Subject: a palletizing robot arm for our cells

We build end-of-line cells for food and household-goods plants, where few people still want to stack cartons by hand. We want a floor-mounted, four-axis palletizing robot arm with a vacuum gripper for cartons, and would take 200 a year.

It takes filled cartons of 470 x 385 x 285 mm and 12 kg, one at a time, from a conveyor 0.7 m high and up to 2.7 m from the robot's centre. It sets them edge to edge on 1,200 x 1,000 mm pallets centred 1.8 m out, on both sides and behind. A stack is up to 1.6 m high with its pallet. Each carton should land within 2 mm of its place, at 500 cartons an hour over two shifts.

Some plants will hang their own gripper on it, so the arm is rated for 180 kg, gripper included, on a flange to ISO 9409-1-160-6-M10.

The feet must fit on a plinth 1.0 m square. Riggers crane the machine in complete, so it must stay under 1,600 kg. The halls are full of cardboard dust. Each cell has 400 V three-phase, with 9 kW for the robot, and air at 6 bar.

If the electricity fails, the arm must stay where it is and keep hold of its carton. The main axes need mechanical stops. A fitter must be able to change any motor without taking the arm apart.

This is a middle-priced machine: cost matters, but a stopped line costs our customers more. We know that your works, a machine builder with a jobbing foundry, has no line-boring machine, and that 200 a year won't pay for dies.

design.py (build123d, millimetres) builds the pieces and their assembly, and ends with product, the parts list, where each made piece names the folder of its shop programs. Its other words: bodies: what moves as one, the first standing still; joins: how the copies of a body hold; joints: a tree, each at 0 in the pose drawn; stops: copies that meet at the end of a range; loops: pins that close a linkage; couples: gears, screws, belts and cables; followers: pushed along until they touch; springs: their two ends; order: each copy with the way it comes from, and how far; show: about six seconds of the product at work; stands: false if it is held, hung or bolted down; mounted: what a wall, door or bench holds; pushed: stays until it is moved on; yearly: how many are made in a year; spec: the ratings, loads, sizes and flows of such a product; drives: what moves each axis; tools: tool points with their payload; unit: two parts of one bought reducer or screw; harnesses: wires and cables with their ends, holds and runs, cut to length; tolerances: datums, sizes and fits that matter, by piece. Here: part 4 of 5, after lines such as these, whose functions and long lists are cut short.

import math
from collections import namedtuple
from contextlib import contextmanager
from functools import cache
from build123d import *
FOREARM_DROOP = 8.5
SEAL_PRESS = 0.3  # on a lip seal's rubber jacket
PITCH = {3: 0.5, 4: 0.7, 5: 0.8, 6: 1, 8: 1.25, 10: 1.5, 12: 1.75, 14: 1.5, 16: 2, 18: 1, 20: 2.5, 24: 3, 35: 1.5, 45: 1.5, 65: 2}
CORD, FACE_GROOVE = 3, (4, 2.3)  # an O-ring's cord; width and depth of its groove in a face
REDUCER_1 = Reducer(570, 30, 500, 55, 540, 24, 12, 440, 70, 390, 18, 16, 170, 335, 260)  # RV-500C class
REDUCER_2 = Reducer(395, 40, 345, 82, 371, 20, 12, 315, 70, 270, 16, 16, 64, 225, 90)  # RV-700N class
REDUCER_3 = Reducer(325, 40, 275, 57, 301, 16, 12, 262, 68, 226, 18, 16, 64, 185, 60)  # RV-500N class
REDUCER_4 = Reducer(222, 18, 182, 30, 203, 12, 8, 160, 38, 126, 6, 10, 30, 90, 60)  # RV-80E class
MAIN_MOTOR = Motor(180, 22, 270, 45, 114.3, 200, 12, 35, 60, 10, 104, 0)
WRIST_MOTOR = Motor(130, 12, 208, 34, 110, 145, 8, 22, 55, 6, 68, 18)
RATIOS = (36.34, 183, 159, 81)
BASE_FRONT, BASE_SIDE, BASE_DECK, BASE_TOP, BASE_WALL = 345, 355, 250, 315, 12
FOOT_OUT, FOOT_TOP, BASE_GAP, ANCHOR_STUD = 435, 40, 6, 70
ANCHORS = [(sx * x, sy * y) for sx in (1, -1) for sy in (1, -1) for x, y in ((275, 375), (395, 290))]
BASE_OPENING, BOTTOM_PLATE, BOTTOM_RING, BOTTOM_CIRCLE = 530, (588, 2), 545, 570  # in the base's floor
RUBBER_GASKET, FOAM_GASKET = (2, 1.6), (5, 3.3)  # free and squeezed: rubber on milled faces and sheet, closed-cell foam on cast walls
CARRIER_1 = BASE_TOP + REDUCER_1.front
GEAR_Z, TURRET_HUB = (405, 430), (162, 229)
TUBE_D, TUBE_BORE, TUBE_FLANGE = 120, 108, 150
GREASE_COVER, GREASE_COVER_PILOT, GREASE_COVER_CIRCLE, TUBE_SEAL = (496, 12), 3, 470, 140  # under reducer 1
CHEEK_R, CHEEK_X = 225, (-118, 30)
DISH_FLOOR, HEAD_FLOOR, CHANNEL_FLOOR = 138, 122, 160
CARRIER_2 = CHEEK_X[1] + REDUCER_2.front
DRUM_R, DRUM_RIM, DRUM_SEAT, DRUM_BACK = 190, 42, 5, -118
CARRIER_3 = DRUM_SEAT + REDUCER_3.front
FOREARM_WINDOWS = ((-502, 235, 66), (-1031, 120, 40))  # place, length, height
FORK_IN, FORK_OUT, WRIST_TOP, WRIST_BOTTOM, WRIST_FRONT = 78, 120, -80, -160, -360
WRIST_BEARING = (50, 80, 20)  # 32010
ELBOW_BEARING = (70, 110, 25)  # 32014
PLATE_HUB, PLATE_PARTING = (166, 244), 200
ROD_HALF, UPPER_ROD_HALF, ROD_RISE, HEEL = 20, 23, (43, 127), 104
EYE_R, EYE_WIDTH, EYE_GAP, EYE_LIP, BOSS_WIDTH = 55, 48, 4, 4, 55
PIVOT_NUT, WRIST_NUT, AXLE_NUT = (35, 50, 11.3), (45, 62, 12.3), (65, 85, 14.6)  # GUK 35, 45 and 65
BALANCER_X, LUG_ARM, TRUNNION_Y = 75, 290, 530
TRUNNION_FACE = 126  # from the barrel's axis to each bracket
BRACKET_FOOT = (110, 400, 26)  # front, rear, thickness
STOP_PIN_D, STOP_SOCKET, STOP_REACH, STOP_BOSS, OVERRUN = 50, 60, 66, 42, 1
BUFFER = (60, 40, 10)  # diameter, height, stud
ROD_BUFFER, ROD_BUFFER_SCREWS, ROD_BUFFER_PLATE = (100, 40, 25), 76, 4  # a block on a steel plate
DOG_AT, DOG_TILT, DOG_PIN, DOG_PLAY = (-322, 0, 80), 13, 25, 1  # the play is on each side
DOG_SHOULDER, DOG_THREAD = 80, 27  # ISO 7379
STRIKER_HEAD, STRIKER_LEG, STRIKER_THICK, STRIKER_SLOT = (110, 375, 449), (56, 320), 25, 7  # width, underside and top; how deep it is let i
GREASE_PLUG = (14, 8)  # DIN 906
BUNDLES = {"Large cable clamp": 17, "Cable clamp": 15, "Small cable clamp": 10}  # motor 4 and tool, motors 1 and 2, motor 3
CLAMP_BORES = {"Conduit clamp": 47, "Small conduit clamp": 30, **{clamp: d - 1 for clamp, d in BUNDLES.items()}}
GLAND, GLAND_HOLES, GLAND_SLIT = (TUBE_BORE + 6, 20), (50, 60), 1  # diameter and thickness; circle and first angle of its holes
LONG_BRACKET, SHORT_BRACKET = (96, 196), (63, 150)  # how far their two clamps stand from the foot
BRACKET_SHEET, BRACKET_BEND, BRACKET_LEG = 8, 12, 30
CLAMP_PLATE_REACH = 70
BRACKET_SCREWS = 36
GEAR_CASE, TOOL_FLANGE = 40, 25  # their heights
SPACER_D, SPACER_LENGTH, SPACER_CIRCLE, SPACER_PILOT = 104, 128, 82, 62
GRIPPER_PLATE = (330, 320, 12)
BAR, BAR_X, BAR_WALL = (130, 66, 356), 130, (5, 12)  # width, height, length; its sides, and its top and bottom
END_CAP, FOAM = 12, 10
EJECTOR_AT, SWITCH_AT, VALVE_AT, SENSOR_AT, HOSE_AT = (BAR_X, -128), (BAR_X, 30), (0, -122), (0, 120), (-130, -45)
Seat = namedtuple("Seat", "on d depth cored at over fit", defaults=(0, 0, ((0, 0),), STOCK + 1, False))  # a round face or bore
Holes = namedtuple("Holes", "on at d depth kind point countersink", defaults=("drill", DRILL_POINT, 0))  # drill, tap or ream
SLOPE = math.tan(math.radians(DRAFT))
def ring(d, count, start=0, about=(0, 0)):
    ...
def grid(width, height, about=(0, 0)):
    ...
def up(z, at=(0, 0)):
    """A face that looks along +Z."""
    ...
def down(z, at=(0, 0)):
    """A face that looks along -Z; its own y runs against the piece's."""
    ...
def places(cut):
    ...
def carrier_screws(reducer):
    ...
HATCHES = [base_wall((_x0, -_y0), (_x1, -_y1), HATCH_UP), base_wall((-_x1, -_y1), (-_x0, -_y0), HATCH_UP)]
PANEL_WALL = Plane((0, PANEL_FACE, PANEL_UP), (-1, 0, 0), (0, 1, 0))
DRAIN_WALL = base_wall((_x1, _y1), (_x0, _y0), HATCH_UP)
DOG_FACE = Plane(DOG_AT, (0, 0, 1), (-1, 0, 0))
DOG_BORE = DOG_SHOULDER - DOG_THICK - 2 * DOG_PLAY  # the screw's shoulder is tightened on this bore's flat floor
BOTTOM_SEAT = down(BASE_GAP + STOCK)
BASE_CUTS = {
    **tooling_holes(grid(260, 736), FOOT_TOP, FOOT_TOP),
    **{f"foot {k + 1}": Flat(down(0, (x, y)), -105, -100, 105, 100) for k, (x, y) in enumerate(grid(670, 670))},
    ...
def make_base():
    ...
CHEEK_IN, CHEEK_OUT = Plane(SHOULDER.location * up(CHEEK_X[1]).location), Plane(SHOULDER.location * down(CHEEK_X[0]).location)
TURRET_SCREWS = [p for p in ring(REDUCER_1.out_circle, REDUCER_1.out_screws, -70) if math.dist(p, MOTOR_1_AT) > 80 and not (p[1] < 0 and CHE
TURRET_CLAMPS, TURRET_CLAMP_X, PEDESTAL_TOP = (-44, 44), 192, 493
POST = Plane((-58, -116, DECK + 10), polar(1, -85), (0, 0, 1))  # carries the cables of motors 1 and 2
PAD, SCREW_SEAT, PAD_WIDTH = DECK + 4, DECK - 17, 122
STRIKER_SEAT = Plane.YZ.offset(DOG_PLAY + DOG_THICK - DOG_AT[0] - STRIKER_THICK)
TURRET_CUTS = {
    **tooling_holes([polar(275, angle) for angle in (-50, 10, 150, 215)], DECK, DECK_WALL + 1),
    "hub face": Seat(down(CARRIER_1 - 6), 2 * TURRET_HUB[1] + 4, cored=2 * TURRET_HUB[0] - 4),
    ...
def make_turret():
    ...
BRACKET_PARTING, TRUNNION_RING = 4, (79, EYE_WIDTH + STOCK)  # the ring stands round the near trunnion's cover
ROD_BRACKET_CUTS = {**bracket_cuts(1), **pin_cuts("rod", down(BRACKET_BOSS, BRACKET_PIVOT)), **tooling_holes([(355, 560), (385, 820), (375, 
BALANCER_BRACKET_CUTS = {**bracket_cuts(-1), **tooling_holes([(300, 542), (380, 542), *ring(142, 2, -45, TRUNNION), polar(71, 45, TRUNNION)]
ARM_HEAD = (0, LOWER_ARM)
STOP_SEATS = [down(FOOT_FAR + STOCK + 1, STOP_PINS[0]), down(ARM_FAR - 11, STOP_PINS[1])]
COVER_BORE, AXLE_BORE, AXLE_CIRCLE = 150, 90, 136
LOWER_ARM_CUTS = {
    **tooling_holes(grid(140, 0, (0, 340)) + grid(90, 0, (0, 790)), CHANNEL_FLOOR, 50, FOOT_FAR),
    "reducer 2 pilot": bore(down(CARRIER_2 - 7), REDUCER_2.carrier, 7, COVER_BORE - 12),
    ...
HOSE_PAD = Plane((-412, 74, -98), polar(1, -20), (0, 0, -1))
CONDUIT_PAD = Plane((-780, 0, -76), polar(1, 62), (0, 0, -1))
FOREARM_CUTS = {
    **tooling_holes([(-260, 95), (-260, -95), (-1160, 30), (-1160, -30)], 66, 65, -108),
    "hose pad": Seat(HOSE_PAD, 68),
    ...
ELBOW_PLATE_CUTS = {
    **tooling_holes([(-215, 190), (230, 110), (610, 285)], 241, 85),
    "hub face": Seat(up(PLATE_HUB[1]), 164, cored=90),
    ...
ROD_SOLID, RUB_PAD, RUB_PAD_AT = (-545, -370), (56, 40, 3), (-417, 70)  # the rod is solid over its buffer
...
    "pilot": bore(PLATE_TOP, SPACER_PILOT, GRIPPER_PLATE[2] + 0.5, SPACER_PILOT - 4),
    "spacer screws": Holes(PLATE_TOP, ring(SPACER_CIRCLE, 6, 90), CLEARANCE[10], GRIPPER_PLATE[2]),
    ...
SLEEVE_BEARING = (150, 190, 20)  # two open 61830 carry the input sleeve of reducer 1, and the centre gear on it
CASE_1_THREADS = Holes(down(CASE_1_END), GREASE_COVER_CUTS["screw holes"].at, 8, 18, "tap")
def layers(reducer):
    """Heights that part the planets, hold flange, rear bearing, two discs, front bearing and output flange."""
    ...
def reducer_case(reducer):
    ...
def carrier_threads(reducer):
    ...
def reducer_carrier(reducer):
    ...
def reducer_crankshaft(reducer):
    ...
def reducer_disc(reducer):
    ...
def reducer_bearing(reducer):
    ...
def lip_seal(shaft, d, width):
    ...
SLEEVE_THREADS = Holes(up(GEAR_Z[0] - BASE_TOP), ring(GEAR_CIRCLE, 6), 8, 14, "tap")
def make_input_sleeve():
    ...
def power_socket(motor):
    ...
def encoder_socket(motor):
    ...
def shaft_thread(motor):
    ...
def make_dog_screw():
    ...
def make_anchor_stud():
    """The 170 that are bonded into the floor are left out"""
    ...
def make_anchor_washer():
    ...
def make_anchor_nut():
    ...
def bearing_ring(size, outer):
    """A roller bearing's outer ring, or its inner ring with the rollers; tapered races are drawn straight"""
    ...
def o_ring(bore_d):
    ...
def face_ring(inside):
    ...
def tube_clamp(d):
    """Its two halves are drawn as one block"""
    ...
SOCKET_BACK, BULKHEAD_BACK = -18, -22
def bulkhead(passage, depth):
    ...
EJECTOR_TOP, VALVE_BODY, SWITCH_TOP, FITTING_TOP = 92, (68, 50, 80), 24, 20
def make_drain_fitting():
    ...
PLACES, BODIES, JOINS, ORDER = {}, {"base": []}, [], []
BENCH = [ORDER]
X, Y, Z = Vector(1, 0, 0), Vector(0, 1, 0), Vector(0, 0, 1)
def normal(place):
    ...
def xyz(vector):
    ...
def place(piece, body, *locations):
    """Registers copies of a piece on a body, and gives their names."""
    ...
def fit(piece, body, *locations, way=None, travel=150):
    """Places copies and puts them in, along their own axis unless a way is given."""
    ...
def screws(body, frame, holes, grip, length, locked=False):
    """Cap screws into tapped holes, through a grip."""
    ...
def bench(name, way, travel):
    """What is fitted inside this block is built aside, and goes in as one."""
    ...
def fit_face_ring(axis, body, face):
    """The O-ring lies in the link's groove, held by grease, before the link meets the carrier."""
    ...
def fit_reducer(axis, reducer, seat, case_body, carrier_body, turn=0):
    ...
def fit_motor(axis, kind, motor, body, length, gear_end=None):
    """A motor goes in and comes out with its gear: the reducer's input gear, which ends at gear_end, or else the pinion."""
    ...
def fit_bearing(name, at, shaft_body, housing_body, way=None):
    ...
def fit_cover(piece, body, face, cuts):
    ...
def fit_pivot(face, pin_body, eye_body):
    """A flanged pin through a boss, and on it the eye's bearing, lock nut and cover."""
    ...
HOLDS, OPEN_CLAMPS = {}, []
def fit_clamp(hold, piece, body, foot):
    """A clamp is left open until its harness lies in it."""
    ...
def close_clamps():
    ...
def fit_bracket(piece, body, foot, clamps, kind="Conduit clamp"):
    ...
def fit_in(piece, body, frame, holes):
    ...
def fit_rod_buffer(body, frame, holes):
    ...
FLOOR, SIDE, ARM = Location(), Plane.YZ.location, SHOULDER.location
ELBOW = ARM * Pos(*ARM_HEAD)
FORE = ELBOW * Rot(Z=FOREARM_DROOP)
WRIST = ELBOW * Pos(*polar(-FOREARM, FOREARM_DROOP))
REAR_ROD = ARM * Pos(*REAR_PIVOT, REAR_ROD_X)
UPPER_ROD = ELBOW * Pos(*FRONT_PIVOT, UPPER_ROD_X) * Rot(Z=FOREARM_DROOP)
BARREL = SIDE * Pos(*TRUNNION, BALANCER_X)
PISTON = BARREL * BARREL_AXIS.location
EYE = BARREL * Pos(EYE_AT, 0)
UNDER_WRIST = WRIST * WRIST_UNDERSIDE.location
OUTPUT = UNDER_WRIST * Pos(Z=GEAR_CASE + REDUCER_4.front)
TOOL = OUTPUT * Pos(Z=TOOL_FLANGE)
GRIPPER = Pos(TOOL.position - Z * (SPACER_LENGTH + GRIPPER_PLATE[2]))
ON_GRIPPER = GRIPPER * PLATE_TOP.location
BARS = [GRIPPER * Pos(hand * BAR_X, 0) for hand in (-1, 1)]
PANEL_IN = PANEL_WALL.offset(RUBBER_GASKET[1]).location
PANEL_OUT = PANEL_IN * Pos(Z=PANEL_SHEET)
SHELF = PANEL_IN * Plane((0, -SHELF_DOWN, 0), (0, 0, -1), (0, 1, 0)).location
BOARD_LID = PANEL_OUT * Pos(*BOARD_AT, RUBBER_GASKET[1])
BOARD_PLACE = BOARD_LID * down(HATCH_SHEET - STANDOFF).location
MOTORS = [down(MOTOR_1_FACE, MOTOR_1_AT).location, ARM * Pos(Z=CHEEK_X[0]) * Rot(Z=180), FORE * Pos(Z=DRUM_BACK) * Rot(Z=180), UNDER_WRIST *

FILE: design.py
# ---------------------------------------------------------------- base and axis 1
with bench("base", Z, 150):
    fit("Base", "base", FLOOR)
    fit("Grease drain", "base", DRAIN_WALL.location)
    nut = place("Bulkhead nut", "base", DRAIN_WALL.location * down(-BASE_WALL * (1 - SLOPE)).location)
    BENCH[-1].append({"put": nut, "path": [xyz(DRAIN_WALL.z_dir * -250), xyz(Z * 250)]})
    fit("Bottom O-ring", "base", BOTTOM_SEAT.offset(-FACE_GROOVE[1] / 2).location)
    fit("Bottom plate", "base", BOTTOM_SEAT.location)
    screws("base", FLOOR, BASE_CUTS["bottom screws"], BOTTOM_PLATE[1], 10, locked=True)
ANCHOR_STUDS = fit("Anchor stud", "base", *[Pos(*p, ANCHOR_STUD) for p in ANCHORS])
for piece, z in (("Anchor washer", FOOT_TOP), ("Anchor nut", FOOT_TOP + 3)):
    fit(piece, "base", *[Pos(*p, z) for p in ANCHORS])
fit_reducer(1, REDUCER_1, Pos(Z=BASE_TOP), "base", "turret")
fit("Centre gear", "centre gear", Pos(Z=GEAR_Z[0]))
screws("centre gear", Pos(Z=BASE_TOP), SLEEVE_THREADS, GEAR_WEB, 25, locked=True)
with bench("turret", Z, 150):
    fit("Turret", "turret", FLOOR)
    fit_face_ring(1, "turret", Pos(Z=CARRIER_1))
screws("turret", FLOOR, Holes(up(CARRIER_1), TURRET_SCREWS, 16, 0), SCREW_SEAT - CARRIER_1, 80)
with bench("cable tube", Z, 260):
    fit("Cable tube", "turret", Pos(Z=PAD))
    fit("Tube O-ring", "turret", Pos(Z=PAD - 7), way=-Z, travel=260)
screws("turret", FLOOR, TURRET_CUTS["tube screws"], 6, 16)
DOG = DOG_FACE.offset(DOG_PLAY).location * Rot(Z=DOG_TILT)
DOG_BUFFERS = [name for k in (1, 2) for name in fit_in("Buffer", "base", FLOOR, BASE_CUTS[f"buffer {k}"])]
fit("Stop dog", "dog", DOG)
fit("Dog screw", "base", DOG_FACE.offset(DOG_SHOULDER - DOG_BORE).location)
fit("Striker", "turret", STRIKER_SEAT.location)
screws("turret", FLOOR, TURRET_CUTS["striker screws"], STRIKER_THICK, 50)

# ---------------------------------------------------------------- axis 2 and its balancer
fit_reducer(2, REDUCER_2, CHEEK_IN.location, "turret", "lower arm")
fit_motor(2, "Main", MAIN_MOTOR, "turret", 40, CHEEK_X[1] - CHEEK_X[0] + layers(REDUCER_2)[1])
for piece, name in (("Buffer", "buffer 1"), ("Buffer", "buffer 2"), ("Grease nipple", "deck grease port"), ("Grease nipple", "cheek grease port")):
    fit_in(piece, "turret", FLOOR, TURRET_CUTS[name])
for k, piece in enumerate(("Bracket dowel", "Diamond pin")):
    JOINS += [[name, "Turret-1", "press"] for name in fit(piece, "turret", *[at * Pos(Z=-14) for at in places(TURRET_CUTS["bracket dowels"])[k::2]])]
with bench("balancer", Z, 800):
    fit("Balancer barrel", "balancer", BARREL)
    nose = BARREL * BARREL_FACES[0].location
    fit("Balancer nose", "balancer", nose)
    screws("balancer", BARREL, BARREL_CUTS["front screws"], 14, 30)
    for piece, z in (*(("Balancer bush", z) for z in BUSHES_AT), ("Rod wiper", NOSE_TIP - WIPER[1])):
        JOINS.append([*fit(piece, "balancer", nose * Pos(Z=z)), "Balancer nose-1", "press"])
    fit_in("Grease nipple", "balancer", nose, BALANCER_NOSE_CUTS["grease port"])
    for piece, z in (("Spring guide", SPRING_STEP), ("Outer spring", 0), ("Inner spring", SPRING_STEP + GUIDE_FLANGE)):
        fit(piece, "balancer", PISTON * Pos(Z=SPRING_SEAT + z), travel=800)
    fit("Balancer rod", "balancer rod", PISTON, travel=1000)
    with bench("piston", Y, 150):
        fit("Balancer piston", "balancer rod", PISTON * Pos(Z=PISTON_AT))
        BENCH[-1].append({"put": place("Guide ring", "balancer rod", PISTON * Pos(Z=PISTON_AT + (sum(RING_GROOVE) - GUIDE_RING[0]) / 2)), "in_place": "wound"})
    fit("Rod nut", "balancer rod", PISTON * Pos(Z=PISTON_AT + PISTON_THICK))
    fit("Balancer eye", "balancer rod", EYE, way=-Y)
    fit_in("Set screw", "balancer rod", EYE, EYE_LOCK["set screw"])
    lid = BARREL * BARREL_FACES[1].location
    fit("Balancer lid", "balancer", lid)
    screws("balancer", BARREL, BARREL_CUTS["rear screws"], 14, 30)
    screws("balancer", lid, BALANCER_LID_CUTS["jack thread"], 0, 16)
    for piece, hand, cuts in (("Rod bracket", 1, ROD_BRACKET_CUTS), ("Balancer bracket", -1, BALANCER_BRACKET_CUTS)):
        frame = SIDE * Pos(Z=BALANCER_X + hand * TRUNNION_FACE)
        face = frame * cuts["trunnion cover face"].on.location
        pin, = fit("Trunnion pin", "balancer", face)
        fit_in("Trunnion screw with thread lock", "balancer", face, TRUNNION_PIN_CUTS["screw holes"])
        fit(piece, "turret", frame, way=X * hand)
        JOINS.append([fit_bearing("Pivot bearing", face * Pos(Z=BEARING_BACK), "balancer", "turret")[0], pin, "press"])
        fit_cover("Pivot cover", "turret", face, PIVOT_COVER_CUTS)
screws("turret", FLOOR, TURRET_CUTS["bracket screws"], BRACKET_FOOT[2], 50)
with bench("lower arm", X, 400):
    fit("Lower arm", "lower arm", ARM)
    fit_in("Grease plug", "lower arm", ARM, LOWER_ARM_CUTS["grease outlet"])
    fit_face_ring(2, "lower arm", ARM * Pos(Z=CARRIER_2))
screws("lower arm", ARM, Holes(up(CARRIER_2), carrier_screws(REDUCER_2), 16, 0), DISH_FLOOR - CARRIER_2, 60)
DISH = ARM * Pos(Z=DISH_FLOOR)
with bench("shoulder cover", X, 150):
    fit("Shoulder cover", "lower arm", DISH)
    fit("Shoulder O-ring", "lower arm", DISH * Pos(Z=-7), way=-X)
screws("lower arm", ARM, LOWER_ARM_CUTS["cover screws"], 10, 25)
fit_in("Outlet plug", "lower arm", DISH, SHOULDER_COVER_CUTS["grease outlet"])
for k, seat in enumerate(STOP_SEATS):
    fit("Stop pin", "lower arm", ARM * seat.location, travel=250)
    screws("lower arm", ARM, LOWER_ARM_CUTS[f"stop {k + 1} screw"], STOP_SOCKET + STOP_GRIP, 100, locked=True)
fit_pivot(EYE * down(-EYE_WIDTH / 2).location, "lower arm", "balancer rod")
fit_bracket("Long bracket", "turret", POST.location, {"post": LONG_BRACKET[1]}, "Cable clamp")
fit_motor(1, "Main", MAIN_MOTOR, "turret", 40)

# ---------------------------------------------------------------- axis 3 and the elbow plate
GROMMETS = [FORE * Plane((x, 0, z), (1, 0, lean), (lean, 0, -1)).location for (x, _, _), z, lean in zip(FOREARM_WINDOWS, (-66, -54), (-0.1, 0))]
fit_face_ring(3, "lower arm", ELBOW * Pos(Z=CARRIER_3))
with bench("forearm", -X, 300):
    fit("Forearm", "forearm", FORE)
    fit_reducer(3, REDUCER_3, FORE * Pos(Z=DRUM_SEAT), "forearm", "lower arm", -FOREARM_DROOP)
    fit_motor(3, "Main", MAIN_MOTOR, "forearm", 40, DRUM_SEAT - DRUM_BACK + layers(REDUCER_3)[1])
    for piece, name in (("Buffer", "buffer 1"), ("Buffer", "buffer 2"), ("Grease nipple", "grease port"), ("Screw M12x16", "belly screw")):
        fit_in(piece, "forearm", FORE, FOREARM_CUTS[name])
    for piece, at in zip(("Large grommet", "Small grommet"), GROMMETS):
        JOINS.append([*fit(piece, "forearm", at, way=-X), "Forearm-1", "glue"])
    fit_rod_buffer("forearm", FORE, FOREARM_CUTS["ledge buffer"])
screws("lower arm", ARM, Holes(up(CARRIER_3, ARM_HEAD), carrier_screws(REDUCER_3), 16, 0), HEAD_FLOOR - CARRIER_3, 70)
AXLE = ELBOW * Pos(Z=HEAD_FLOOR)
with bench("elbow axle", X, 150):
    fit("Elbow axle", "lower arm", AXLE)
    fit("Axle O-ring", "lower arm", AXLE * Pos(Z=-7), way=-X)
screws("lower arm", ARM, LOWER_ARM_CUTS["axle screws"], 20, 40)
with bench("elbow plate", X, 200):
    fit("Elbow plate", "elbow plate", ELBOW)
    inner, outer = fit_bearing("Elbow bearing", AXLE * Pos(Z=AXLE_SEATS[0]), "lower arm", "elbow plate", -X)
    JOINS += [[name, "Elbow plate-1", "press"] for name in (outer, *fit("Elbow seal", "elbow plate", ELBOW * Pos(Z=PLATE_HUB[0] + 1), way=-X))]
JOINS += [[inner, "Elbow axle-1", "press"], [fit_bearing("Elbow bearing", AXLE * Pos(Z=AXLE_SEATS[1]), "lower arm", "elbow plate")[1], "Elbow plate-1", "press"]]
fit("Axle nut", "lower arm", AXLE * Pos(Z=AXLE_SEATS[1] + ELBOW_BEARING[2]))
fit_cover("Elbow cover", "elbow plate", ELBOW * Pos(Z=PLATE_HUB[1]), ELBOW_COVER_CUTS)

# ---------------------------------------------------------------- wrist, axis 4 and the rods
with bench("wrist", -Y, 400):
    fit("Wrist housing", "wrist", WRIST)
    fit("Wrist gear case", "wrist", UNDER_WRIST)
    fit_in("Grease nipple", "wrist", UNDER_WRIST, WRIST_GEAR_CASE_CUTS["grease port"])
    fit_in("Screw M12x16", "wrist", WRIST, WRIST_CUTS["corner screw"])
    fit_reducer(4, REDUCER_4, UNDER_WRIST * Pos(Z=GEAR_CASE), "wrist", "flange")
    fit_motor(4, "Wrist", WRIST_MOTOR, "wrist", 25, GEAR_CASE - GEAR_CASE_TOP + layers(REDUCER_4)[1])
    with bench("tool flange", -Z, 150):
        fit("Tool flange", "flange", OUTPUT)
        fit_in("Grease plug", "flange", OUTPUT, FLANGE_CUTS["grease outlet"])
        fit_face_ring(4, "flange", OUTPUT)
    screws("flange", UNDER_WRIST * Pos(Z=GEAR_CASE), carrier_threads(REDUCER_4), TOOL_FLANGE - FLANGE_CUTS["counterbores"].depth, 30)
    fit("Zero block", "wrist", UNDER_WRIST * Plane((0, -BLOCK_THICK / 2, 0), (-1, 0, 0), (0, 1, 0)).location, way=-Y)
    screws("wrist", UNDER_WRIST, WRIST_GEAR_CASE_CUTS["block screws"], BLOCK_OUT - BLOCK_IN, 30, locked=True)
WRIST_SIDES = (WRIST, WRIST * down(0).location)
for side in WRIST_SIDES:
    JOINS.append([*fit("Wrist seal", "wrist", side * Pos(Z=FORK_IN + 3)), "Wrist housing-1", "press"])
    fit("Wrist spacer", "forearm", side)
    fit_bearing("Wrist bearing", side * Pos(Z=WRIST_SEAT), "forearm", "wrist")
fit("Wrist shaft", "forearm", WRIST, way=-X, travel=300)
fit("Wrist nut", "forearm", WRIST * Pos(Z=WRIST_STACK), travel=40)
for side in WRIST_SIDES:
    fit("Wrist shim", "wrist", side * Pos(Z=WRIST_SEAT + WRIST_BEARING[2]))
    fit_cover("Wrist cap", "wrist", side * Pos(Z=FORK_OUT + 2), WRIST_CAP_CUTS)
for piece, frame, cuts, way, ends in (("Rear rod", REAR_ROD, REAR_ROD_CUTS, X, {"lower": "turret", "upper": "elbow plate"}),
                                      ("Upper rod", UPPER_ROD, UPPER_ROD_CUTS, Z, {"rear": "elbow plate", "front": "wrist"})):
    fit(piece, piece.lower(), frame, way=way, travel=400)
    for end, body in ends.items():
        fit_pivot(frame * cuts[f"{end} cover face"].on.location, body, piece.lower())
    fit_rod_buffer(piece.lower(), frame, cuts["buffer"])
JOINS.append([*fit("Rub pad", "upper rod", UPPER_ROD * Pos(*RUB_PAD_AT, UPPER_ROD_HALF)), "Upper rod-1", "glue"])

# ---------------------------------------------------------------- gripper
JOINS.append([*fit("Flange dowel", "flange", TOOL * Pos(*FLANGE_DOWEL[0], -12)), "Tool flange-1", "press"])
fit("Tool spacer", "flange", TOOL)
screws("flange", OUTPUT, FLANGE_CUTS["tool screws"], 16, 30)
JOINS.append([*fit("Flange dowel", "flange", TOOL * Pos(*SPACER_DOWEL, SPACER_LENGTH - 12)), "Tool spacer-1", "press"])
with bench("gripper", -Z, 200):
    fit("Gripper plate", "flange", GRIPPER)
    bars = fit("Suction bar", "flange", *BARS, way=-Z)
    for bar, at in zip(bars, BARS):
        screws("flange", at, BAR_CUTS["plate screws"], GRIPPER_PLATE[2], 25, locked=True)
        for end in BAR_ENDS:
            fit("Cap gasket", "flange", at * end.location)
            fit_cover("End cap", "flange", at * end.offset(GASKET - GASKET_SQUEEZE).location, END_CAP_CUTS)
        JOINS.append([*fit("Foam pad", "flange", at * down(-BAR[1]).location), bar, "glue"])
        fit("Ejector", "flange", at * Pos(0, EJECTOR_AT[1], GRIPPER_PLATE[2]))
        fit_in("Vacuum switch", "flange", at, BAR_CUTS["switch port"])
    fit("Valve", "flange", ON_GRIPPER * Pos(*VALVE_AT))
    screws("flange", GRIPPER, GRIPPER_PLATE_CUTS["valve screws"], 6, 16)
    fit("Carton sensor", "flange", ON_GRIPPER * Pos(*SENSOR_AT))
    fit_clamp("gripper", "Small conduit clamp", "flange", GRIPPER * HOSE_FOOT.location)
screws("flange", TOOL, TOOL_SPACER_CUTS["plate screws"], GRIPPER_PLATE[2], 30)

# ---------------------------------------------------------------- cable clamps and the base's covers
for hold, y in zip(("turret arm", "turret tool"), TURRET_CLAMPS):
    fit_clamp(hold, "Conduit clamp", "turret", Pos(TURRET_CLAMP_X, y, PEDESTAL_TOP) * Rot(Z=90))
for level, piece, body, foot, reach in (("shoulder", "Long bracket", "lower arm", DISH * Pos(Z=SHOULDER_BOSS), LONG_BRACKET),
                                        ("middle", "Long bracket", "lower arm", ARM * LOWER_ARM_CUTS["bracket screws"].on.location, LONG_BRACKET),
                                        ("top", "Short bracket", "elbow plate", ELBOW * ELBOW_PLATE_CUTS["bracket pad"].on.location, SHORT_BRACKET)):
    fit_bracket(piece, body, foot, {f"{level} arm": reach[0], f"{level} tool": reach[1]})
fit_clamp("drum", "Small conduit clamp", "forearm", FORE * FOREARM_CUTS["drum pad screws"].on.location)
fit_clamp("forearm front", "Small conduit clamp", "forearm", FORE * CONDUIT_PAD.location)
for hold, piece, body, foot, turn in (("forearm rear", "Conduit clamp", "forearm", FORE * HOSE_PAD.location * Rot(Z=180), 0),
                                      ("wrist", "Small conduit clamp", "wrist", WRIST * WRIST_PAD.location, 90)):
    fit("Clamp plate", body, foot)
    screws(body, foot, Holes(Plane.XY, grid(BRACKET_SCREWS, 0), 8, 0), BRACKET_SHEET, 20, locked=True)
    fit_clamp(hold, piece, body, foot * Pos(0, CLAMP_PLATE_REACH, BRACKET_SHEET) * Rot(Z=turn))
# The harnesses are laid now, with their lower ends hanging out of the base's opening. There they are
# put into the sockets and clamped to the shelf, and the plate then goes in with them.
LAST_CLAMP = HOLDS["wrist"]["by"]
close_clamps()
JOINS.append([*fit("Tube gland", "turret", Pos(Z=PAD + 3 - GLAND[1]), travel=30), "Cable tube-1", "glue"])
for hold, p in zip(("gland tool", "gland turret", "gland arm"), ring(GLAND_HOLES[0], len(BUNDLES), GLAND_HOLES[1])):
    HOLDS[hold] = {"by": "Tube gland-1", "at": xyz((*p, PAD + 3 - GLAND[1] / 2)), "along": xyz(Z), "after": "Tube gland-1"}
fit("Plate gasket", "base", PANEL_WALL.location)
with bench("connector plate", PANEL_WALL.z_dir, 250):
    fit("Connector plate", "base", PANEL_IN)
    fit("Clamp shelf", "base", SHELF, way=-PANEL_WALL.z_dir)
    screws("base", PANEL_IN, PANEL_CUTS["shelf screws"], PANEL_SHEET, 12)
    fit("Motor socket", "base", PANEL_OUT * Pos(*POWER_SOCKET))
    fit("Encoder socket", "base", PANEL_OUT * Pos(*SIGNAL_SOCKET))
    screws("base", PANEL_IN, PANEL_CUTS["socket screws"], 5, 10)
    for piece, at in (("Tool socket", TOOL_SOCKET), ("Air inlet", AIR_INLET)):
        fit(piece, "base", PANEL_OUT * Pos(*at))
        fit("Bulkhead nut", "base", PANEL_IN * down(0, at).location)
    fit("Earth lock washer", "base", PANEL_IN * down(-1, EARTH_AT).location)
    EARTH_SCREW, = fit("Earth screw", "base", PANEL_IN * down(-1.7, EARTH_AT).location)
    for hold, piece, y in zip(("base turret", "base arm", "base tool"), ("Cable clamp", "Small cable clamp", "Large cable clamp"), BASE_CLAMPS):
        fit_clamp(hold, piece, "base", SHELF * Pos(SHELF_REACH, y, PANEL_SHEET) * Rot(Z=90))
        HOLDS[hold]["after"] = "@connector plate"
    close_clamps()
screws("base", FLOOR, BASE_CUTS["panel screws"], RUBBER_GASKET[1] + PANEL_SHEET, 20, locked=True)
for piece, z in (("Earth lock washer", 0), ("Earth screw", 0.7)):  # the base's own earth point
    fit(piece, "base", places(BASE_CUTS["earth screw"])[0] * Pos(Z=z))
fit("Cover gasket", "base", PANEL_OUT * Pos(*BOARD_AT))
with bench("board cover", PANEL_WALL.z_dir, 80):
    fit("Board cover", "base", BOARD_LID)
    posts = [BOARD_PLACE * Pos(*p, -STANDOFF) for p in grid(*BOARD_HOLES)]
    JOINS += [[name, "Board cover-1", "press"] for name in fit("Standoff", "base", *posts)]
    fit("Encoder board", "base", BOARD_PLACE)
    screws("base", BOARD_PLACE, Holes(Plane.XY, grid(*BOARD_HOLES), 3, 0), BOARD[2], 8, locked=True)
screws("base", PANEL_IN, PANEL_CUTS["cover screws"], RUBBER_GASKET[1] + HATCH_SHEET, 10)
for wall, name in zip(HATCHES, ("right", "left")):
    fit("Hatch gasket", "base", wall.location)
    fit("Hatch", "base", wall.offset(FOAM_GASKET[1]).location)
    screws("base", FLOOR, BASE_CUTS[f"{name} hatch screws"], FOAM_GASKET[1] + HATCH_SHEET, 16, locked=True)

# ---------------------------------------------------------------- flush plugs in the tooling holes of the near side, and the load
for piece, body, frame, cuts, heights in (
        ("Rod bracket", "turret", PLACES["Rod bracket"][0], ROD_BRACKET_CUTS, (45, 45, 19, TRUNNION_RING[1])), ("Lower arm", "lower arm", ARM, LOWER_ARM_CUTS, [CHANNEL_FLOOR] * 4),
        ("Forearm", "forearm", FORE, FOREARM_CUTS, (50, 50, 64, 64)), ("Elbow plate", "elbow plate", ELBOW, ELBOW_PLATE_CUTS, (241, 235, 208)),
        ("Rear rod", "rear rod", REAR_ROD, REAR_ROD_CUTS, [ROD_HALF] * 2), ("Upper rod", "upper rod", UPPER_ROD, UPPER_ROD_CUTS, (6, 6)),
        ("Wrist housing", "wrist", WRIST, WRIST_CUTS, [FORK_OUT] * 5)):
    plugs = fit("Hole plug", body, *[frame * Pos(*p, z) for p, z in zip(cuts["tooling holes"].at, heights)], travel=20)
    JOINS += [[name, f"{piece}-1", "press"] for name in plugs]
fit("Carton", "flange", GRIPPER * Pos(Z=FOAM_SQUEEZE - BAR[1] - FOAM), way=-Z)


# ================================================================ wiring
# The cabinet (left out) holds the four drives, the 24 V supply and the stop relay, which cuts torque and drops the brakes.
#   400 V, 21 A (motors 1 to 3) and 6.5 A (motor 4): drives - motor socket - loose fine-stranded PTFE wires, which bear the twist of axis 1 - M23 plug
#   24 V, 1 A a brake: the drives' brake outputs - motor socket - two thinner wires - the same plug
#   5 V, 0.5 A, and four RS-485 pairs: drives - encoder socket - encoder board - twisted, screened pairs, a thicker one for the 5 V - M17 plug
#   3.6 V, 0.2 mA: lithium thionyl cell on the encoder board - the same cables; it keeps the turn counters
#   24 V, 0.3 A: I/O board - tool socket - tool cable - valve coils, a vacuum switch on each suction bar, and the carton sensor
#   encoder screens: M17 plug - drain wire - the encoder board's standoffs and the encoder socket
#   air, 6 bar: air inlet - 10 mm hose - valve - two ejectors
def plug(kind, on, mouth, **more):
    return {"on": on, "by": kind, "at": xyz(mouth.position), "out": xyz(normal(mouth)), **more}


def contacts(on, at, depth, pitch, shift=0, turn=0):
    """A row of crimp contacts in the back of a socket on the connector plate."""
    back = PANEL_OUT * down(depth, (at[0], at[1] + shift)).location * Rot(Z=turn)
    return plug("ferrule", on, back, row=xyz(Plane(back).x_dir), pitch=pitch)


def motor_wiring(axis, kind, copy, power_exit=None, encoder_exit=None):
    """The ends, the encoder cable and the power wires of one motor."""
    motor, amps = (WRIST_MOTOR, 6.5) if kind == "Wrist" else (MAIN_MOTOR, 21)
    size = POWER_WIRES[axis]
    ends = {
        f"drive {axis}": contacts("Motor socket-1", POWER_SOCKET, SOCKET_BACK, 5, 20 * axis - 50),
        f"board {axis}": {"board": "Encoder board-1", "ref": f"J{axis + 1}", "keyed": "numbered sleeve"},
    }
    for name, housing, part, socket, way in (("motor", "M23 8", "brake", power_socket, power_exit), ("encoder", "M17 7", "cap", encoder_socket, encoder_exit)):
        ends[f"{name} {axis}"] = plug(housing, f"{kind} motor {part}-{copy}", MOTORS[axis - 1] * socket(motor).location, keyed="numbered sleeve", **({"exit": xyz(way)} if way else {}))
    # The standard 8-pole M23 servo insert: power contacts 1 = U, 2 = PE (it leads, and is bonded to the shell), 3 = W, 4 = V; small contacts A and B = brake.
    # At the base each earth wire ends in the row of contacts, not on the socket's frame
    power = [(f"U{axis}", "1", size, "black", amps), (f"V{axis}", "4", size, "brown", amps), (f"W{axis}", "3", size, "grey", amps), ("PE", "2", size, "green-yellow", 0),
             (f"BRAKE{axis}+", "A", 0.5, "red", 1), (f"BRAKE{axis}-", "B", 0.5, "blue", 1)]
    wires = [[net, f"drive {axis}.{k}", f"motor {axis}.{pin}", f"{mm2} mm2 {colour} PTFE flex 600 V", load] for k, (net, pin, mm2, colour, load) in enumerate(power, 1)]
    signal = [(f"+5V_{axis}", "red 0.34 mm2", 0.13), ("GND", "black 0.34 mm2", 0.13), (f"D{axis}+", "blue", 0.02), (f"D{axis}-", "white", 0.02), ("VBAT", "brown", 0), ("GND", "grey", 0)]
    cable = {"kind": "4x0.14+2x0.34 screened robot cable in twisted pairs", "d": 5.7, "from": f"board {axis}", "to": f"encoder {axis}", "cores": straight([*signal, DRAIN_WIRE])}
    return ends, [cable], *wires


def straight(cores):
    return [[net, str(pin), str(pin), colour, amps] for pin, (net, colour, amps) in enumerate(cores, 1)]


def sensor_cable(to, net):
    """The standard 3-pole M8 insert, IEC 61076-2-104: 1 = +24 V, brown; 3 = 0 V, blue; 4 = signal, black."""
    amps = {name: load for name, _, load in TOOL_CORES}
    cores = [[name, pin, pin, colour, amps[name]] for name, pin, colour in (("+24V", "1", "brown"), ("0V", "3", "blue"), (net, "4", "black"))]
    return {"kind": "3x0.25 cable", "from": "valve", "to": to, "cores": cores}


def harness(name, parts, runs, after=LAST_CLAMP):
    stations = [stop for run in runs for stop in (run["via"] if isinstance(run, dict) else run) if isinstance(stop, str)]
    return {"name": name, "after": after, "ends": {key: end for ends, *_ in parts for key, end in ends.items()},
            "holds": {key: HOLDS[key] for key in stations if key in HOLDS}, "runs": runs,
            "cables": [cable for _, cables, *_ in parts for cable in cables], "wires": [wire for _, _, *wires in parts for wire in wires]}


def sleeved(*via):
    return {"via": list(via), "cover": "sleeve"}


def braided(*via):
    return {"via": list(via), "cover": "braid"}


def valve_port(kind, at, out, **more):
    return plug(kind, "Valve-1", ON_GRIPPER * Pos(*VALVE_AT) * Plane(at, z_dir=out).location, **more)


GREY_CONDUIT, BLACK_CONDUIT, SMALL_CONDUIT = "grey conduit 36", "conduit 36", "conduit 23"
ABOVE_FOREARM = Plane(FORE).y_dir
POWER_WIRES = {1: 4, 2: 4, 3: 2.5, 4: 1}  # mm2 by axis; those of motors 1 and 2 warm each other in one bundle
DRAIN_WIRE = ("SCREEN", "clear", 0)

TOOL_ENDS = {
    "tool socket": contacts("Tool socket-1", TOOL_SOCKET, BULKHEAD_BACK, 2.4),
    "air inlet": plug("fitting", "Air inlet-1", PANEL_OUT * down(BULKHEAD_BACK, AIR_INLET).location),
    "valve air": valve_port("fitting", (-VALVE_BODY[0] / 2, 12, 28), -X),
    "valve plug": valve_port("M12 8", (0, -VALVE_BODY[1] / 2, 28), -Y, exit=xyz(-X)),
}
TOOL_CORES = [("+24V", "brown", 0.1), ("0V", "blue", 0.3), ("VALVE1", "white", 0.1), ("VALVE2", "green", 0.1), ("VACUUM1", "yellow", 0.01), ("VACUUM2", "grey", 0.01), ("CARTON", "black", 0.01)]
TOOL_CABLES = [{"kind": "7x0.25 robot cable", "from": "tool socket", "to": "valve plug", "cores": straight(TOOL_CORES)},
               {"kind": "blue PU hose", "d": 10, "from": "air inlet", "to": "valve air"}]
INLET_CORES = [("+5V", "red", 0.5), ("GND", "black", 0.5), *((f"D{axis}{pole}", colour, 0.02) for axis in (1, 2, 3, 4) for pole, colour in (("+", "blue"), ("-", "white")))]

HARNESSES = [
    harness("Motors 1 and 2", [motor_wiring(1, "Main", 2, -Y, -Y), motor_wiring(2, "Main", 1, -Z, -Z)], [
        *[sleeved(end, 175, "base turret") for end in ("drive 1", "drive 2")],
        *[[end, length, "base turret"] for end, length in (("board 1", 345), ("board 2", 320))],
        braided("base turret", 920, [-150, 30, 90], [-175, -70, 60], [-110, -105, 45], [-45, -35, 85], [-25, 0, 200], "gland turret", 280, [-5, -25, 570], [5, -95, 640], "post"),
        sleeved("post", 385, [-190, -140, 668], [-300, -135, 695], "motor 1"),
        ["post", 360, [-185, -135, 690], [-280, -110, 750], "encoder 1"],
        sleeved("post", 450, [-200, -160, 630], [-310, -235, 620], "motor 2"),
        ["post", 525, [-200, -155, 615], [-360, -255, 610], "encoder 2"],
    ]),
    harness("Motor 3", [motor_wiring(3, "Main", 3, ABOVE_FOREARM, ABOVE_FOREARM)], [
        sleeved("drive 3", 215, "base arm"),
        ["board 3", 260, "base arm"],
        braided("base arm", 920, [0, 20, 65], [15, -90, 40], [95, -140, 40], [115, -60, 45], [35, -25, 85], [12, -22, 200], "gland arm", 235, [70, -32, 540], "turret arm"),
        {"via": ["turret arm", 690, [330, -100, 520], [350, -250, 510], [285, -385, 590], "shoulder arm", 479, "middle arm", 908, [290, -385, 1700], "top arm"],
         "cover": GREY_CONDUIT},
        {"via": ["top arm", 730, [265, -365, 2260], [150, -275, 2310], [35, -195, 2225], "drum"], "cover": f"grey {SMALL_CONDUIT}"},  # thinner over the elbow
        sleeved("drum", 395, [-260, -225, 2175], "motor 3"),
        ["drum", 460, [-310, -240, 2200], "encoder 3"],
    ]),
    harness("Motor 4 and tool", [motor_wiring(4, "Wrist", 1, -Y, -Y), (TOOL_ENDS, TOOL_CABLES)], [
        sleeved("drive 4", 290, "base tool"),
        *[[end, length, "base tool"] for end, length in (("board 4", 270), ("tool socket", 180), ("air inlet", 185))],
        braided("base tool", 990, [115, 10, 95], [195, -25, 70], [225, 50, 50], [135, 75, 45], [40, 35, 95], [12, 22, 200], "gland tool", 235, [70, 32, 540], "turret tool"),
        {"via": ["turret tool", 825, [390, -20, 540], [460, -220, 520], [390, -380, 590], "shoulder tool", 482, [340, -435, 1000], "middle tool", 912, [400, -340, 1700], "top tool",
                 1380, [330, -463, 2410], [170, -580, 2525], [0, -660, 2480], [-125, -735, 2280], "forearm rear"],
         "cover": BLACK_CONDUIT},  # the arch stands high enough for the elbow's whole range
        {"via": ["forearm rear", 600, [-134, -860, 1860], [-134, -960, 1780], [-115, -1070, 1825], "forearm front", 860, [-150, -1400, 1925], [-175, -1700, 1860], "wrist",
                 1310, [-200, -2075, 1680], [-290, -2150, 1610], [-430, -2190, 1530], [-530, -2130, 1450], [-480, -2060, 1410], [-350, -2040, 1425], [-210, -2020, 1452], "gripper"],
         "cover": SMALL_CONDUIT},  # the loop at the wrist is long enough for a whole turn of the flange each way
        sleeved("wrist", 350, [-150, -2070, 1800], [-125, -2020, 1895], "motor 4"),
        ["wrist", 420, [-145, -2085, 1820], [-110, -2030, 1940], "encoder 4"],
        ["gripper", 290, [-85, -1905, 1475], [-95, -1915, 1525], [-125, -1975, 1525], [-100, -2000, 1470], "valve air"],
        ["gripper", 290, [-80, -1915, 1470], [-70, -1965, 1500], [-75, -2040, 1490], "valve plug"],
    ]),
    *[harness(f"Ejector hose {k}", [({"valve": valve_port("fitting", (18 * hand, 0, VALVE_BODY[2]), Z),
                                      "ejector": plug("fitting", f"Ejector-{k}", PLACES["Ejector"][k - 1] * Pos(Z=EJECTOR_TOP))},
                                     [{"kind": "blue PU hose", "d": 8, "from": "valve", "to": "ejector"}])], [["valve", 165, "ejector"]]) for k, hand in ((1, -1), (2, 1))],
    *[harness(f"Vacuum switch {k}", [({"valve": valve_port("M8 3", (24 * hand, VALVE_BODY[1] / 2, 14), Y, exit=xyz(X * hand), keyed="numbered sleeve"),
                                       "switch": plug("M8 3", f"Vacuum switch-{k}", PLACES["Vacuum switch"][k - 1] * Pos(Z=SWITCH_TOP), exit=xyz(-X * hand), keyed="numbered sleeve")},
                                      [sensor_cable("switch", f"VACUUM{k}")])],
              [["valve", 165, "switch"]]) for k, hand in ((1, -1), (2, 1))],
    harness("Carton sensor", [({"valve": valve_port("M8 3", (VALVE_BODY[0] / 2, 12, 28), X, keyed="numbered sleeve"),
                                "sensor": plug("M8 3", "Carton sensor-1", ON_GRIPPER * Pos(*SENSOR_AT, 20), exit=xyz(X), keyed="numbered sleeve")},
                               [sensor_cable("sensor", "CARTON")])],
            [["valve", 325, [100, -1960, 1452], [100, -1830, 1455], "sensor"]]),
    harness("Connector plate", [({"socket": contacts("Encoder socket-1", SIGNAL_SOCKET, SOCKET_BACK, 3, 22, 90), "board": {"board": "Encoder board-1", "ref": "J1"}},
                                 [{"kind": "10x0.25 screened cable in twisted pairs", "from": "socket", "to": "board", "cores": straight([*INLET_CORES, DRAIN_WIRE])}])],
            [["socket", 250, [5, 240, 195], "board"]], "@connector plate"),
    {"name": "Earth", "after": EARTH_SCREW,
     "ends": {"socket": contacts("Motor socket-1", POWER_SOCKET, SOCKET_BACK, 5, -38),
              "stud": {"on": EARTH_SCREW, "by": "ring M6", "at": xyz((PANEL_IN * Pos(*EARTH_AT)).position), "out": xyz(-PANEL_WALL.y_dir), "row": xyz(-PANEL_WALL.z_dir)}},
     "runs": [["socket", 130, [-120, 290, 90], "stud"]],
     "wires": [["PE", "socket.1", "stud.1", "4 mm2 green-yellow"]]},
    # Fresh grease goes in at the deck, down through reducer 1, and out by this hose
    harness("Grease drain", [({"sump": plug("fitting", "Drain fitting-1", PLACES["Drain fitting"][0] * Pos(Z=FITTING_TOP)),
                               "wall": plug("fitting", "Grease drain-1", DRAIN_WALL.location * down(BULKHEAD_BACK).location)},
                              [{"kind": "PU hose 10x8", "d": 10, "from": "sump", "to": "wall"}])], [["sump", 225, "wall"]], "@Reducer 1"),
]


# ================================================================ pieces
YELLOW, BLACK, BLUE = "#f7a50c paint", "#1b1b1d paint", "#1583c8 paint"
GREY_IRON, IRON, CAST_ALU, ALU = "cast iron", "ductile iron", "aluminium A356", "aluminium 6061-T6"
MILD, PLATE_STEEL, C45, ALLOY, GEAR_STEEL = "mild steel S235", "structural steel S355", "steel C45", "alloy steel 42CrMo4", "case-hardening steel 16MnCr5"
MADE = {
    "Base": (GREY_IRON, YELLOW), "Turret": (IRON, YELLOW), "Rod bracket": (IRON, YELLOW), "Balancer bracket": (IRON, YELLOW),
    "Lower arm": (IRON, YELLOW), "Forearm": (CAST_ALU, YELLOW), "Elbow plate": (CAST_ALU, YELLOW), "Wrist housing": (CAST_ALU, YELLOW),
    "Rear rod": (CAST_ALU, YELLOW), "Upper rod": (CAST_ALU, YELLOW),
    "Balancer barrel": (IRON, YELLOW), "Balancer nose": (C45, YELLOW), "Balancer lid": (ALU, YELLOW), "Balancer eye": (IRON, YELLOW),
    "Balancer rod": (C45, "chrome"), "Balancer piston": (C45, "blackened steel"), "Balancer bush": ("phosphor bronze", "bronze"),
    **{f"{size} spring": ("spring steel", "blackened steel") for size in ("Outer", "Inner")}, "Trunnion pin": (ALLOY, "blackened steel"),
    "Stop dog": (PLATE_STEEL, YELLOW), "Striker": (PLATE_STEEL, YELLOW), "Zero block": (PLATE_STEEL, YELLOW), "Rub pad": ("rubber NBR", "black rubber"), "Clamp shelf": (MILD, "zinc steel"),
    "Pivot pin": (ALLOY, YELLOW), "Pivot cover": (ALU, YELLOW), "Stop pin": (ALLOY, YELLOW),
    "Shoulder cover": (ALU, YELLOW), "Elbow axle": (ALLOY, YELLOW), "Elbow cover": (ALU, YELLOW),
    "Wrist shaft": (ALLOY, "blackened steel"), "Wrist spacer": (C45, "blackened steel"), "Wrist cap": (ALU, YELLOW), "Wrist gear case": (ALU, YELLOW),
    "Pinion": (GEAR_STEEL, "steel"), "Pinion washer": (C45, "blackened steel"), "Centre gear": (GEAR_STEEL, "steel"), "Cable tube": (C45, "blackened steel"),
    "Grease cover": (ALU, "aluminium"), "Spring guide": ("acetal (POM)", "white plastic"), "Bottom plate": (MILD, "zinc steel"),
    "Tube gland": ("foam", "black foam"), "Hatch gasket": ("foam", "black foam"), "Plate gasket": ("rubber NBR", "black rubber"), "Cover gasket": ("rubber NBR", "black rubber"),
    "Tool flange": (C45, "blackened steel"), "Tool spacer": (ALU, BLACK), "Gripper plate": (ALU, BLACK),
    "Suction bar": ("aluminium 6063-T6", "aluminium"), "End cap": (ALU, BLUE), "Cap gasket": ("rubber NBR", "black rubber"), "Foam pad": ("foam", "light grey foam"),
    "Hatch": (MILD, BLACK), "Connector plate": (MILD, "zinc steel"), "Board cover": (MILD, "zinc steel"),
    "Long bracket": (MILD, BLACK), "Short bracket": (MILD, BLACK), "Clamp plate": (MILD, "zinc steel"),
    "Large grommet": ("rubber NBR", "black rubber"), "Small grommet": ("rubber NBR", "black rubber"), "Encoder board": ("FR4", "green plastic"),
}


def thread(d, z0, z1, male=True, pitch=None):
    return {"male": male, "d": d, "pitch": pitch or PITCH[d], "from": [0, 0, z0], "to": [0, 0, z1]}


def tapped(holes):
    return [{"male": False, "d": holes.d, "pitch": PITCH[holes.d], "from": xyz(at.position), "to": xyz((at * Pos(Z=-holes.depth)).position)} for at in places(holes)]


def bought(name, finish, grams, *threads, material="steel"):
    return {"bought": name, "finish": finish, "material": material, "grams": grams} | ({"threads": threads} if threads else {})


PIECES = {name: {"folder": name.lower().replace(" ", "_"), "material": material, "finish": finish} for name, (material, finish) in MADE.items()}
PIECES |= {name: {"bought": f"ISO4762 {name.split()[1]}", "finish": "blackened steel"} for name in PLACES if name.startswith("Screw")}
PIECES["Balancer rod"]["threads"] = [thread(d, shoulder + math.copysign(2 * PITCH[d], end - shoulder), end) for d, shoulder, end in ROD_THREADS]
PIECES["Balancer eye"]["threads"] = tapped(BALANCER_EYE_CUTS["rod thread"])
for axis, (reducer, kind, masses) in enumerate(((REDUCER_1, "RV-500C hollow", (46000, 66500, 3400, 10400, 2300, 7000, 150)), (REDUCER_2, "RV-700N", (23200, 47500, 2500, 8400, 2700, 690, 100)),
                                                (REDUCER_3, "RV-500N", (11000, 27500, 1300, 4200, 1300, 670, 80)), (REDUCER_4, "RV-80E", (3900, 6200, 220, 700, 240, 400, 40))), 1):
    unit = f"{kind} cycloidal reducer {RATIOS[axis - 1]}:1 with main bearings"
    for part, grams in zip(("case", "carrier", "main bearing", "cycloid disc", "crankshaft", "input"), masses):
        finish = YELLOW if part == "case" and axis in (1, 4) else "blackened steel" if part == "case" else "steel"
        PIECES[f"Reducer {axis} {part}"] = bought(unit, finish, grams, *tapped(carrier_threads(reducer)) * (part == "carrier"))
    PIECES[f"Reducer {axis} lip seal"] = bought(unit, "black rubber", masses[-1], material="rubber FKM")
    PIECES[f"Reducer {axis} O-ring"] = {"bought": f"ORING {reducer.pilot - 5}x3", "material": "rubber NBR"}
    PIECES[f"Carrier {axis} O-ring"] = {"bought": f"ORING {reducer.face_ring}x{CORD}", "material": "rubber NBR"}
PIECES |= {f"Sleeve bearing {part} ring": bought(PIECES["Reducer 1 input"]["bought"], "steel", grams) for part, grams in (("inner", 980), ("outer", 420))}
PIECES["Reducer 1 input"]["threads"] = tapped(SLEEVE_THREADS)
PIECES["Reducer 1 case"]["threads"] = tapped(CASE_1_THREADS)
for kind, motor, unit, kg in (("Main", MAIN_MOTOR, "AC servo motor 400 V 6 kW 38 N m, with brake 24 V 50 N m and absolute encoder", 30),
                              ("Wrist", WRIST_MOTOR, "AC servo motor 400 V 1.8 kW 11.5 N m, with brake 24 V 15 N m and absolute encoder", 10)):
    for part, share, finish in (("stator", 0.52, BLACK), ("rotor", 0.27, "steel"), ("brake", 0.15, "aluminium" if kind == "Wrist" else BLACK),
                                ("bearing", 0.015, "steel"), ("encoder", 0.01, "black plastic"), ("cap", 0.02, BLACK)):
        PIECES[f"{kind} motor {part}"] = bought(unit, finish, round(1000 * kg * share), *tapped(shaft_thread(motor)) * (part == "rotor"))
    PIECES[f"{kind} motor key"] = bought(f"parallel key DIN 6885 A {motor.key} x {KEY_SIZE[motor.key][0]} x {motor.shaft_length - 15}", "steel", kg)
PIECES["Main motor rating plate"] = bought(PIECES["Main motor stator"]["bought"], "aluminium", 9, material=ALU)
for name, unit, grams in (("Pivot", "sealed cylindrical roller bearing SL04 5008, 40 x 68 x 38", 540), ("Elbow", "tapered roller bearing 32014, 70 x 110 x 25", 840),
                          ("Wrist", "tapered roller bearing 32010, 50 x 80 x 20", 380)):
    PIECES |= {f"{name} bearing {part} ring": bought(unit, "steel", grams / 2) for part in ("inner", "outer")}
PIECES |= {
    **{f"Anchor {part}": {"bought": name, "finish": "blackened steel"} for part, name in (("stud", f"ROD M20x{ANCHOR_STUD}"), ("washer", "ISO7089 M20"), ("nut", "ISO4032 M20"))},
    "Rod nut": bought("lock nut with nylon insert ISO 7040 M24", "zinc steel", 130, thread(24, 0, 27.1, False)),
    "Set screw": {"bought": "ISO4026 M8x10", "finish": "blackened steel"},
    "Bracket dowel": {"bought": "ISO2338 12x30"},
    "Diamond pin": bought("diamond locating pin 12 x 30", "steel", 21),
    "Earth screw": {"bought": "ISO4762 M6x8", "finish": "zinc steel"},
    "Outlet plug": {"bought": "ISO4762 M6x8", "finish": "zinc steel"},
    "Hole plug": bought("push-in blanking plug for a 6.6 hole", "#f7a50c plastic", 0.2, material="TPE"),
    "Wrist shim": bought("peel shim 70 x 80 x 1", "steel", 9),
    "Earth lock washer": bought("serrated lock washer DIN 6798 A 6.4", "zinc steel", 0.3),
    "Tube seal": bought("radial lip seal 120 x 140 x 8", "black rubber", 50, material="rubber NBR"),
    "Flange dowel": {"bought": "ISO2338 10x24"},
    "Standoff": {"bought": f"STANDOFF M3x{STANDOFF}"},
    "Shoulder O-ring": {"bought": f"ORING {COVER_BORE - 5}x3", "material": "rubber NBR"},
    "Tube O-ring": {"bought": f"ORING {TUBE_D - 5}x3", "material": "rubber NBR"},
    "Bottom O-ring": {"bought": f"ORING {BOTTOM_RING}x{CORD}", "material": "rubber NBR"},
    "Axle O-ring": {"bought": f"ORING {AXLE_BORE - 5}x3", "material": "rubber NBR"},
    "Pivot nut": bought("self-locking shaft nut GUK M35 x 1.5", "steel", 70, thread(PIVOT_NUT[0], 0, PIVOT_NUT[2], False)),
    "Wrist nut": bought("self-locking shaft nut GUK M45 x 1.5", "steel", 110, thread(WRIST_NUT[0], 0, WRIST_NUT[2], False)),
    "Axle nut": bought("self-locking shaft nut GUK M65 x 2", "steel", 220, thread(AXLE_NUT[0], 0, AXLE_NUT[2], False)),
    "Elbow seal": bought("radial lip seal 85 x 110 x 8", "black rubber", 45, material="rubber NBR"),
    "Wrist seal": bought("radial lip seal 60 x 80 x 8", "black rubber", 25, material="rubber NBR"),
    "Rod wiper": bought("rod wiper 36 x 45 x 7", "black rubber", 12, material="rubber NBR"),
    "Guide ring": bought("PTFE-bronze piston guide band 9.7 x 1.5, cut for a bore of 198", "bronze", 24, material="PTFE") | {"flexible": True},
    "Dog screw": bought(f"shoulder screw ISO 7379 {DOG_PIN} x {DOG_SHOULDER}, M20, grade 12.9, with thread lock", "blackened steel", 490, thread(20, -DOG_SHOULDER, -DOG_SHOULDER - DOG_THREAD)),
    "Pinion screw with thread lock": {"bought": "ISO10642 M10x30", "finish": "blackened steel"},
    "Trunnion screw with thread lock": {"bought": "ISO10642 M10x20", "finish": "blackened steel"},
    "Buffer": bought("polyurethane buffer {} x {} with M{} stud".format(*BUFFER), "black rubber", 190, thread(BUFFER[2], 0, -2 * BUFFER[2]), material="TPU"),
    "Rod buffer": bought("polyurethane block buffer {} x {} x {} on a steel plate".format(*ROD_BUFFER), "black rubber", 215, material="TPU"),
    "Grease plug": bought("taper plug with hexagon socket DIN 906 M14 x 1.5", "zinc steel", 8, thread(GREASE_PLUG[0], 0, -GREASE_PLUG[1])),
    "Grease nipple": bought("grease nipple DIN 71412 A M6", "zinc steel", 4, thread(6, 0, -6)),
    **{name: bought(f"split block clamp DIN 3015-1 group 6, {'rubber insert' if name in BUNDLES else 'ribbed bore'} {d}", "black plastic", 85 if d > 40 else 125, material="PP") for name, d in CLAMP_BORES.items()},
    "Motor socket": bought("heavy-duty bulkhead socket size 16B, four motor modules, each 3 contacts 830 V 40 A and 4 auxiliary", "grey paint", 320, material=ALU),
    "Encoder socket": bought("heavy-duty bulkhead socket size 16B, 16 signal contacts", "grey paint", 280, material=ALU),
    "Tool socket": bought("panel socket M23, 8 contacts", "nickel", 60, thread(20, 0, -14, pitch=1.5), material="brass"),
    "Air inlet": bought("bulkhead push-in fitting for 10 mm hose", "nickel", 55, thread(20, 0, -14, pitch=1.5), material="brass"),
    "Grease drain": bought("bulkhead push-in fitting for 10 mm hose, with blanking plug", "nickel", 60, thread(20, 0, -20, pitch=1.5), material="brass"),
    "Drain fitting": bought("push-in fitting M14 x 1.5 for 10 mm hose", "nickel", 28, thread(14, 0, -9), material="brass"),
    "Vacuum switch": bought("vacuum switch 24 V PNP, set to -0.35 bar, M5 port with seal, M8 socket", "black plastic", 15, thread(5, 0, -5), material="brass"),
    "Bulkhead nut": bought("lock nut M20 x 1.5", "nickel", 9, thread(20, 0, 5, False, 1.5), material="brass"),
    "Ejector": bought("multi-stage vacuum ejector with silencer, 6 bar, 300 l/min", "white plastic", 160, thread(14, 0, -22), material="acetal (POM)"),
    "Valve": bought("twin 3/2 solenoid valve 24 V 2 W, normally open, with three M8 sensor ports", "black plastic", 420, material=ALU),
    "Carton sensor": bought("diffuse photoelectric sensor 24 V, threaded barrel", "nickel", 55, thread(18, 0, -40), material="brass"),
    "Carton": bought("filled carton 470 x 385 x 285", "#c9a581 paint", 12000, material="card") | {"prop": True},
}


def fits(cuts, position=None, datum=None, *held):
    """The bores of a piece that hold a pilot, pin or bearing; those in held lie within position of the datum bore and its face."""
    bores = {name: cut for name, cut in cuts.items() if isinstance(cut, Seat) and cut.fit and "lead-in" not in name}
    features = [{"at": xyz(cut.on.offset(-3).origin), "d": cut.d, "size": "H7", "ra": 1.6} | ({"position": position} if name in held else {}) for name, cut in bores.items()]
    drawing = {"general": "ISO 2768-mK", "features": features}
    if datum:
        cut = bores[datum]
        drawing["datums"] = [xyz(cut.on.from_local_coords(p)) for p in ((cut.d / 2 + 3, 0, 0), (cut.d / 2, 0, -3))]
    return drawing


def copies(piece, shape):
    return [at * shape for at in PLACES[piece]]


def hinge(name, on, moves, at, axis=X, **more):
    return {"name": name, "type": "hinge", "on": on, "moves": moves, "at": xyz(at.position), "axis": xyz(axis), **more}


def seated(piece, spring):
    """A spring from the balancer's nose to its piston."""
    start = PLACES[piece][0].position
    return {"copy": f"{piece}-1", "from": ["balancer", xyz(start)], "to": ["balancer rod", xyz(start + Y * spring["fitted_length"])]}


def pin_loop(a, b, at):
    return {"between": [a, b], "at": xyz(at.position), "axis": xyz(X)}


if __name__ == "__main__":
    assembly = Compound(children=[
        *copies("Base", make_base()),  # Base
        *copies("Bottom plate", make_bottom_plate()),  # Bottom plate
        *copies("Bottom O-ring", face_ring(BOTTOM_RING)),  # Bottom O-ring
        *copies("Anchor stud", make_anchor_stud()),  # Anchor stud
        *copies("Anchor washer", make_anchor_washer()),  # Anchor washer
        *copies("Anchor nut", make_anchor_nut()),  # Anchor nut
        *copies("Cable clamp", tube_clamp(CLAMP_BORES["Cable clamp"])),  # Cable clamp
        *copies("Large cable clamp", tube_clamp(CLAMP_BORES["Large cable clamp"])),  # Large cable clamp
        *copies("Small cable clamp", tube_clamp(CLAMP_BORES["Small cable clamp"])),  # Small cable clamp
        *copies("Reducer 1 case", reducer_case(REDUCER_1)),  # Reducer 1 case
        *copies("Reducer 1 main bearing", reducer_bearing(REDUCER_1)),  # Reducer 1 main bearing
        *copies("Reducer 1 lip seal", lip_seal(REDUCER_1.carrier, REDUCER_1.carrier + 12, 8)),  # Reducer 1 lip seal
        *copies("Reducer 1 carrier", reducer_carrier(REDUCER_1)),  # Reducer 1 carrier
        *copies("Reducer 1 crankshaft", reducer_crankshaft(REDUCER_1)),  # Reducer 1 crankshaft
        *copies("Reducer 1 cycloid disc", reducer_disc(REDUCER_1)),  # Reducer 1 cycloid disc
        *copies("Reducer 1 input", make_input_sleeve()),  # Reducer 1 input
        *copies("Sleeve bearing inner ring", bearing_ring(SLEEVE_BEARING, False)),  # Sleeve bearing inner ring
        *copies("Sleeve bearing outer ring", bearing_ring(SLEEVE_BEARING, True)),  # Sleeve bearing outer ring
        *copies("Reducer 1 O-ring", o_ring(REDUCER_1.pilot)),  # Reducer 1 O-ring
        *copies("Carrier 1 O-ring", face_ring(REDUCER_1.face_ring)),  # Carrier 1 O-ring
        *copies("Grease cover", make_grease_cover()),  # Grease cover
        *copies("Tube seal", lip_seal(TUBE_D, TUBE_SEAL + SEAL_PRESS, 8)),  # Tube seal
        *copies("Drain fitting", make_drain_fitting()),  # Drain fitting
        *copies("Grease drain", bulkhead(8, 4)),  # Grease drain
        *copies("Stop dog", make_stop_dog()),  # Stop dog
        *copies("Dog screw", make_dog_screw()),  # Dog screw
        *copies("Striker", make_striker()),  # Striker
        *copies("Centre gear", make_centre_gear()),  # Centre gear
        *copies("Turret", make_turret()),  # Turret
        *copies("Cable tube", make_cable_tube()),  # Cable tube
        *copies("Tube O-ring", o_ring(TUBE_D)),  # Tube O-ring
        *copies("Tube gland", make_tube_gland()),  # Tube gland
        *copies("Long bracket", make_long_bracket()),  # Long bracket
        *copies("Reducer 2 case", reducer_case(REDUCER_2)),  # Reducer 2 case
        *copies("Reducer 2 main bearing", reducer_bearing(REDUCER_2)),  # Reducer 2 main bearing
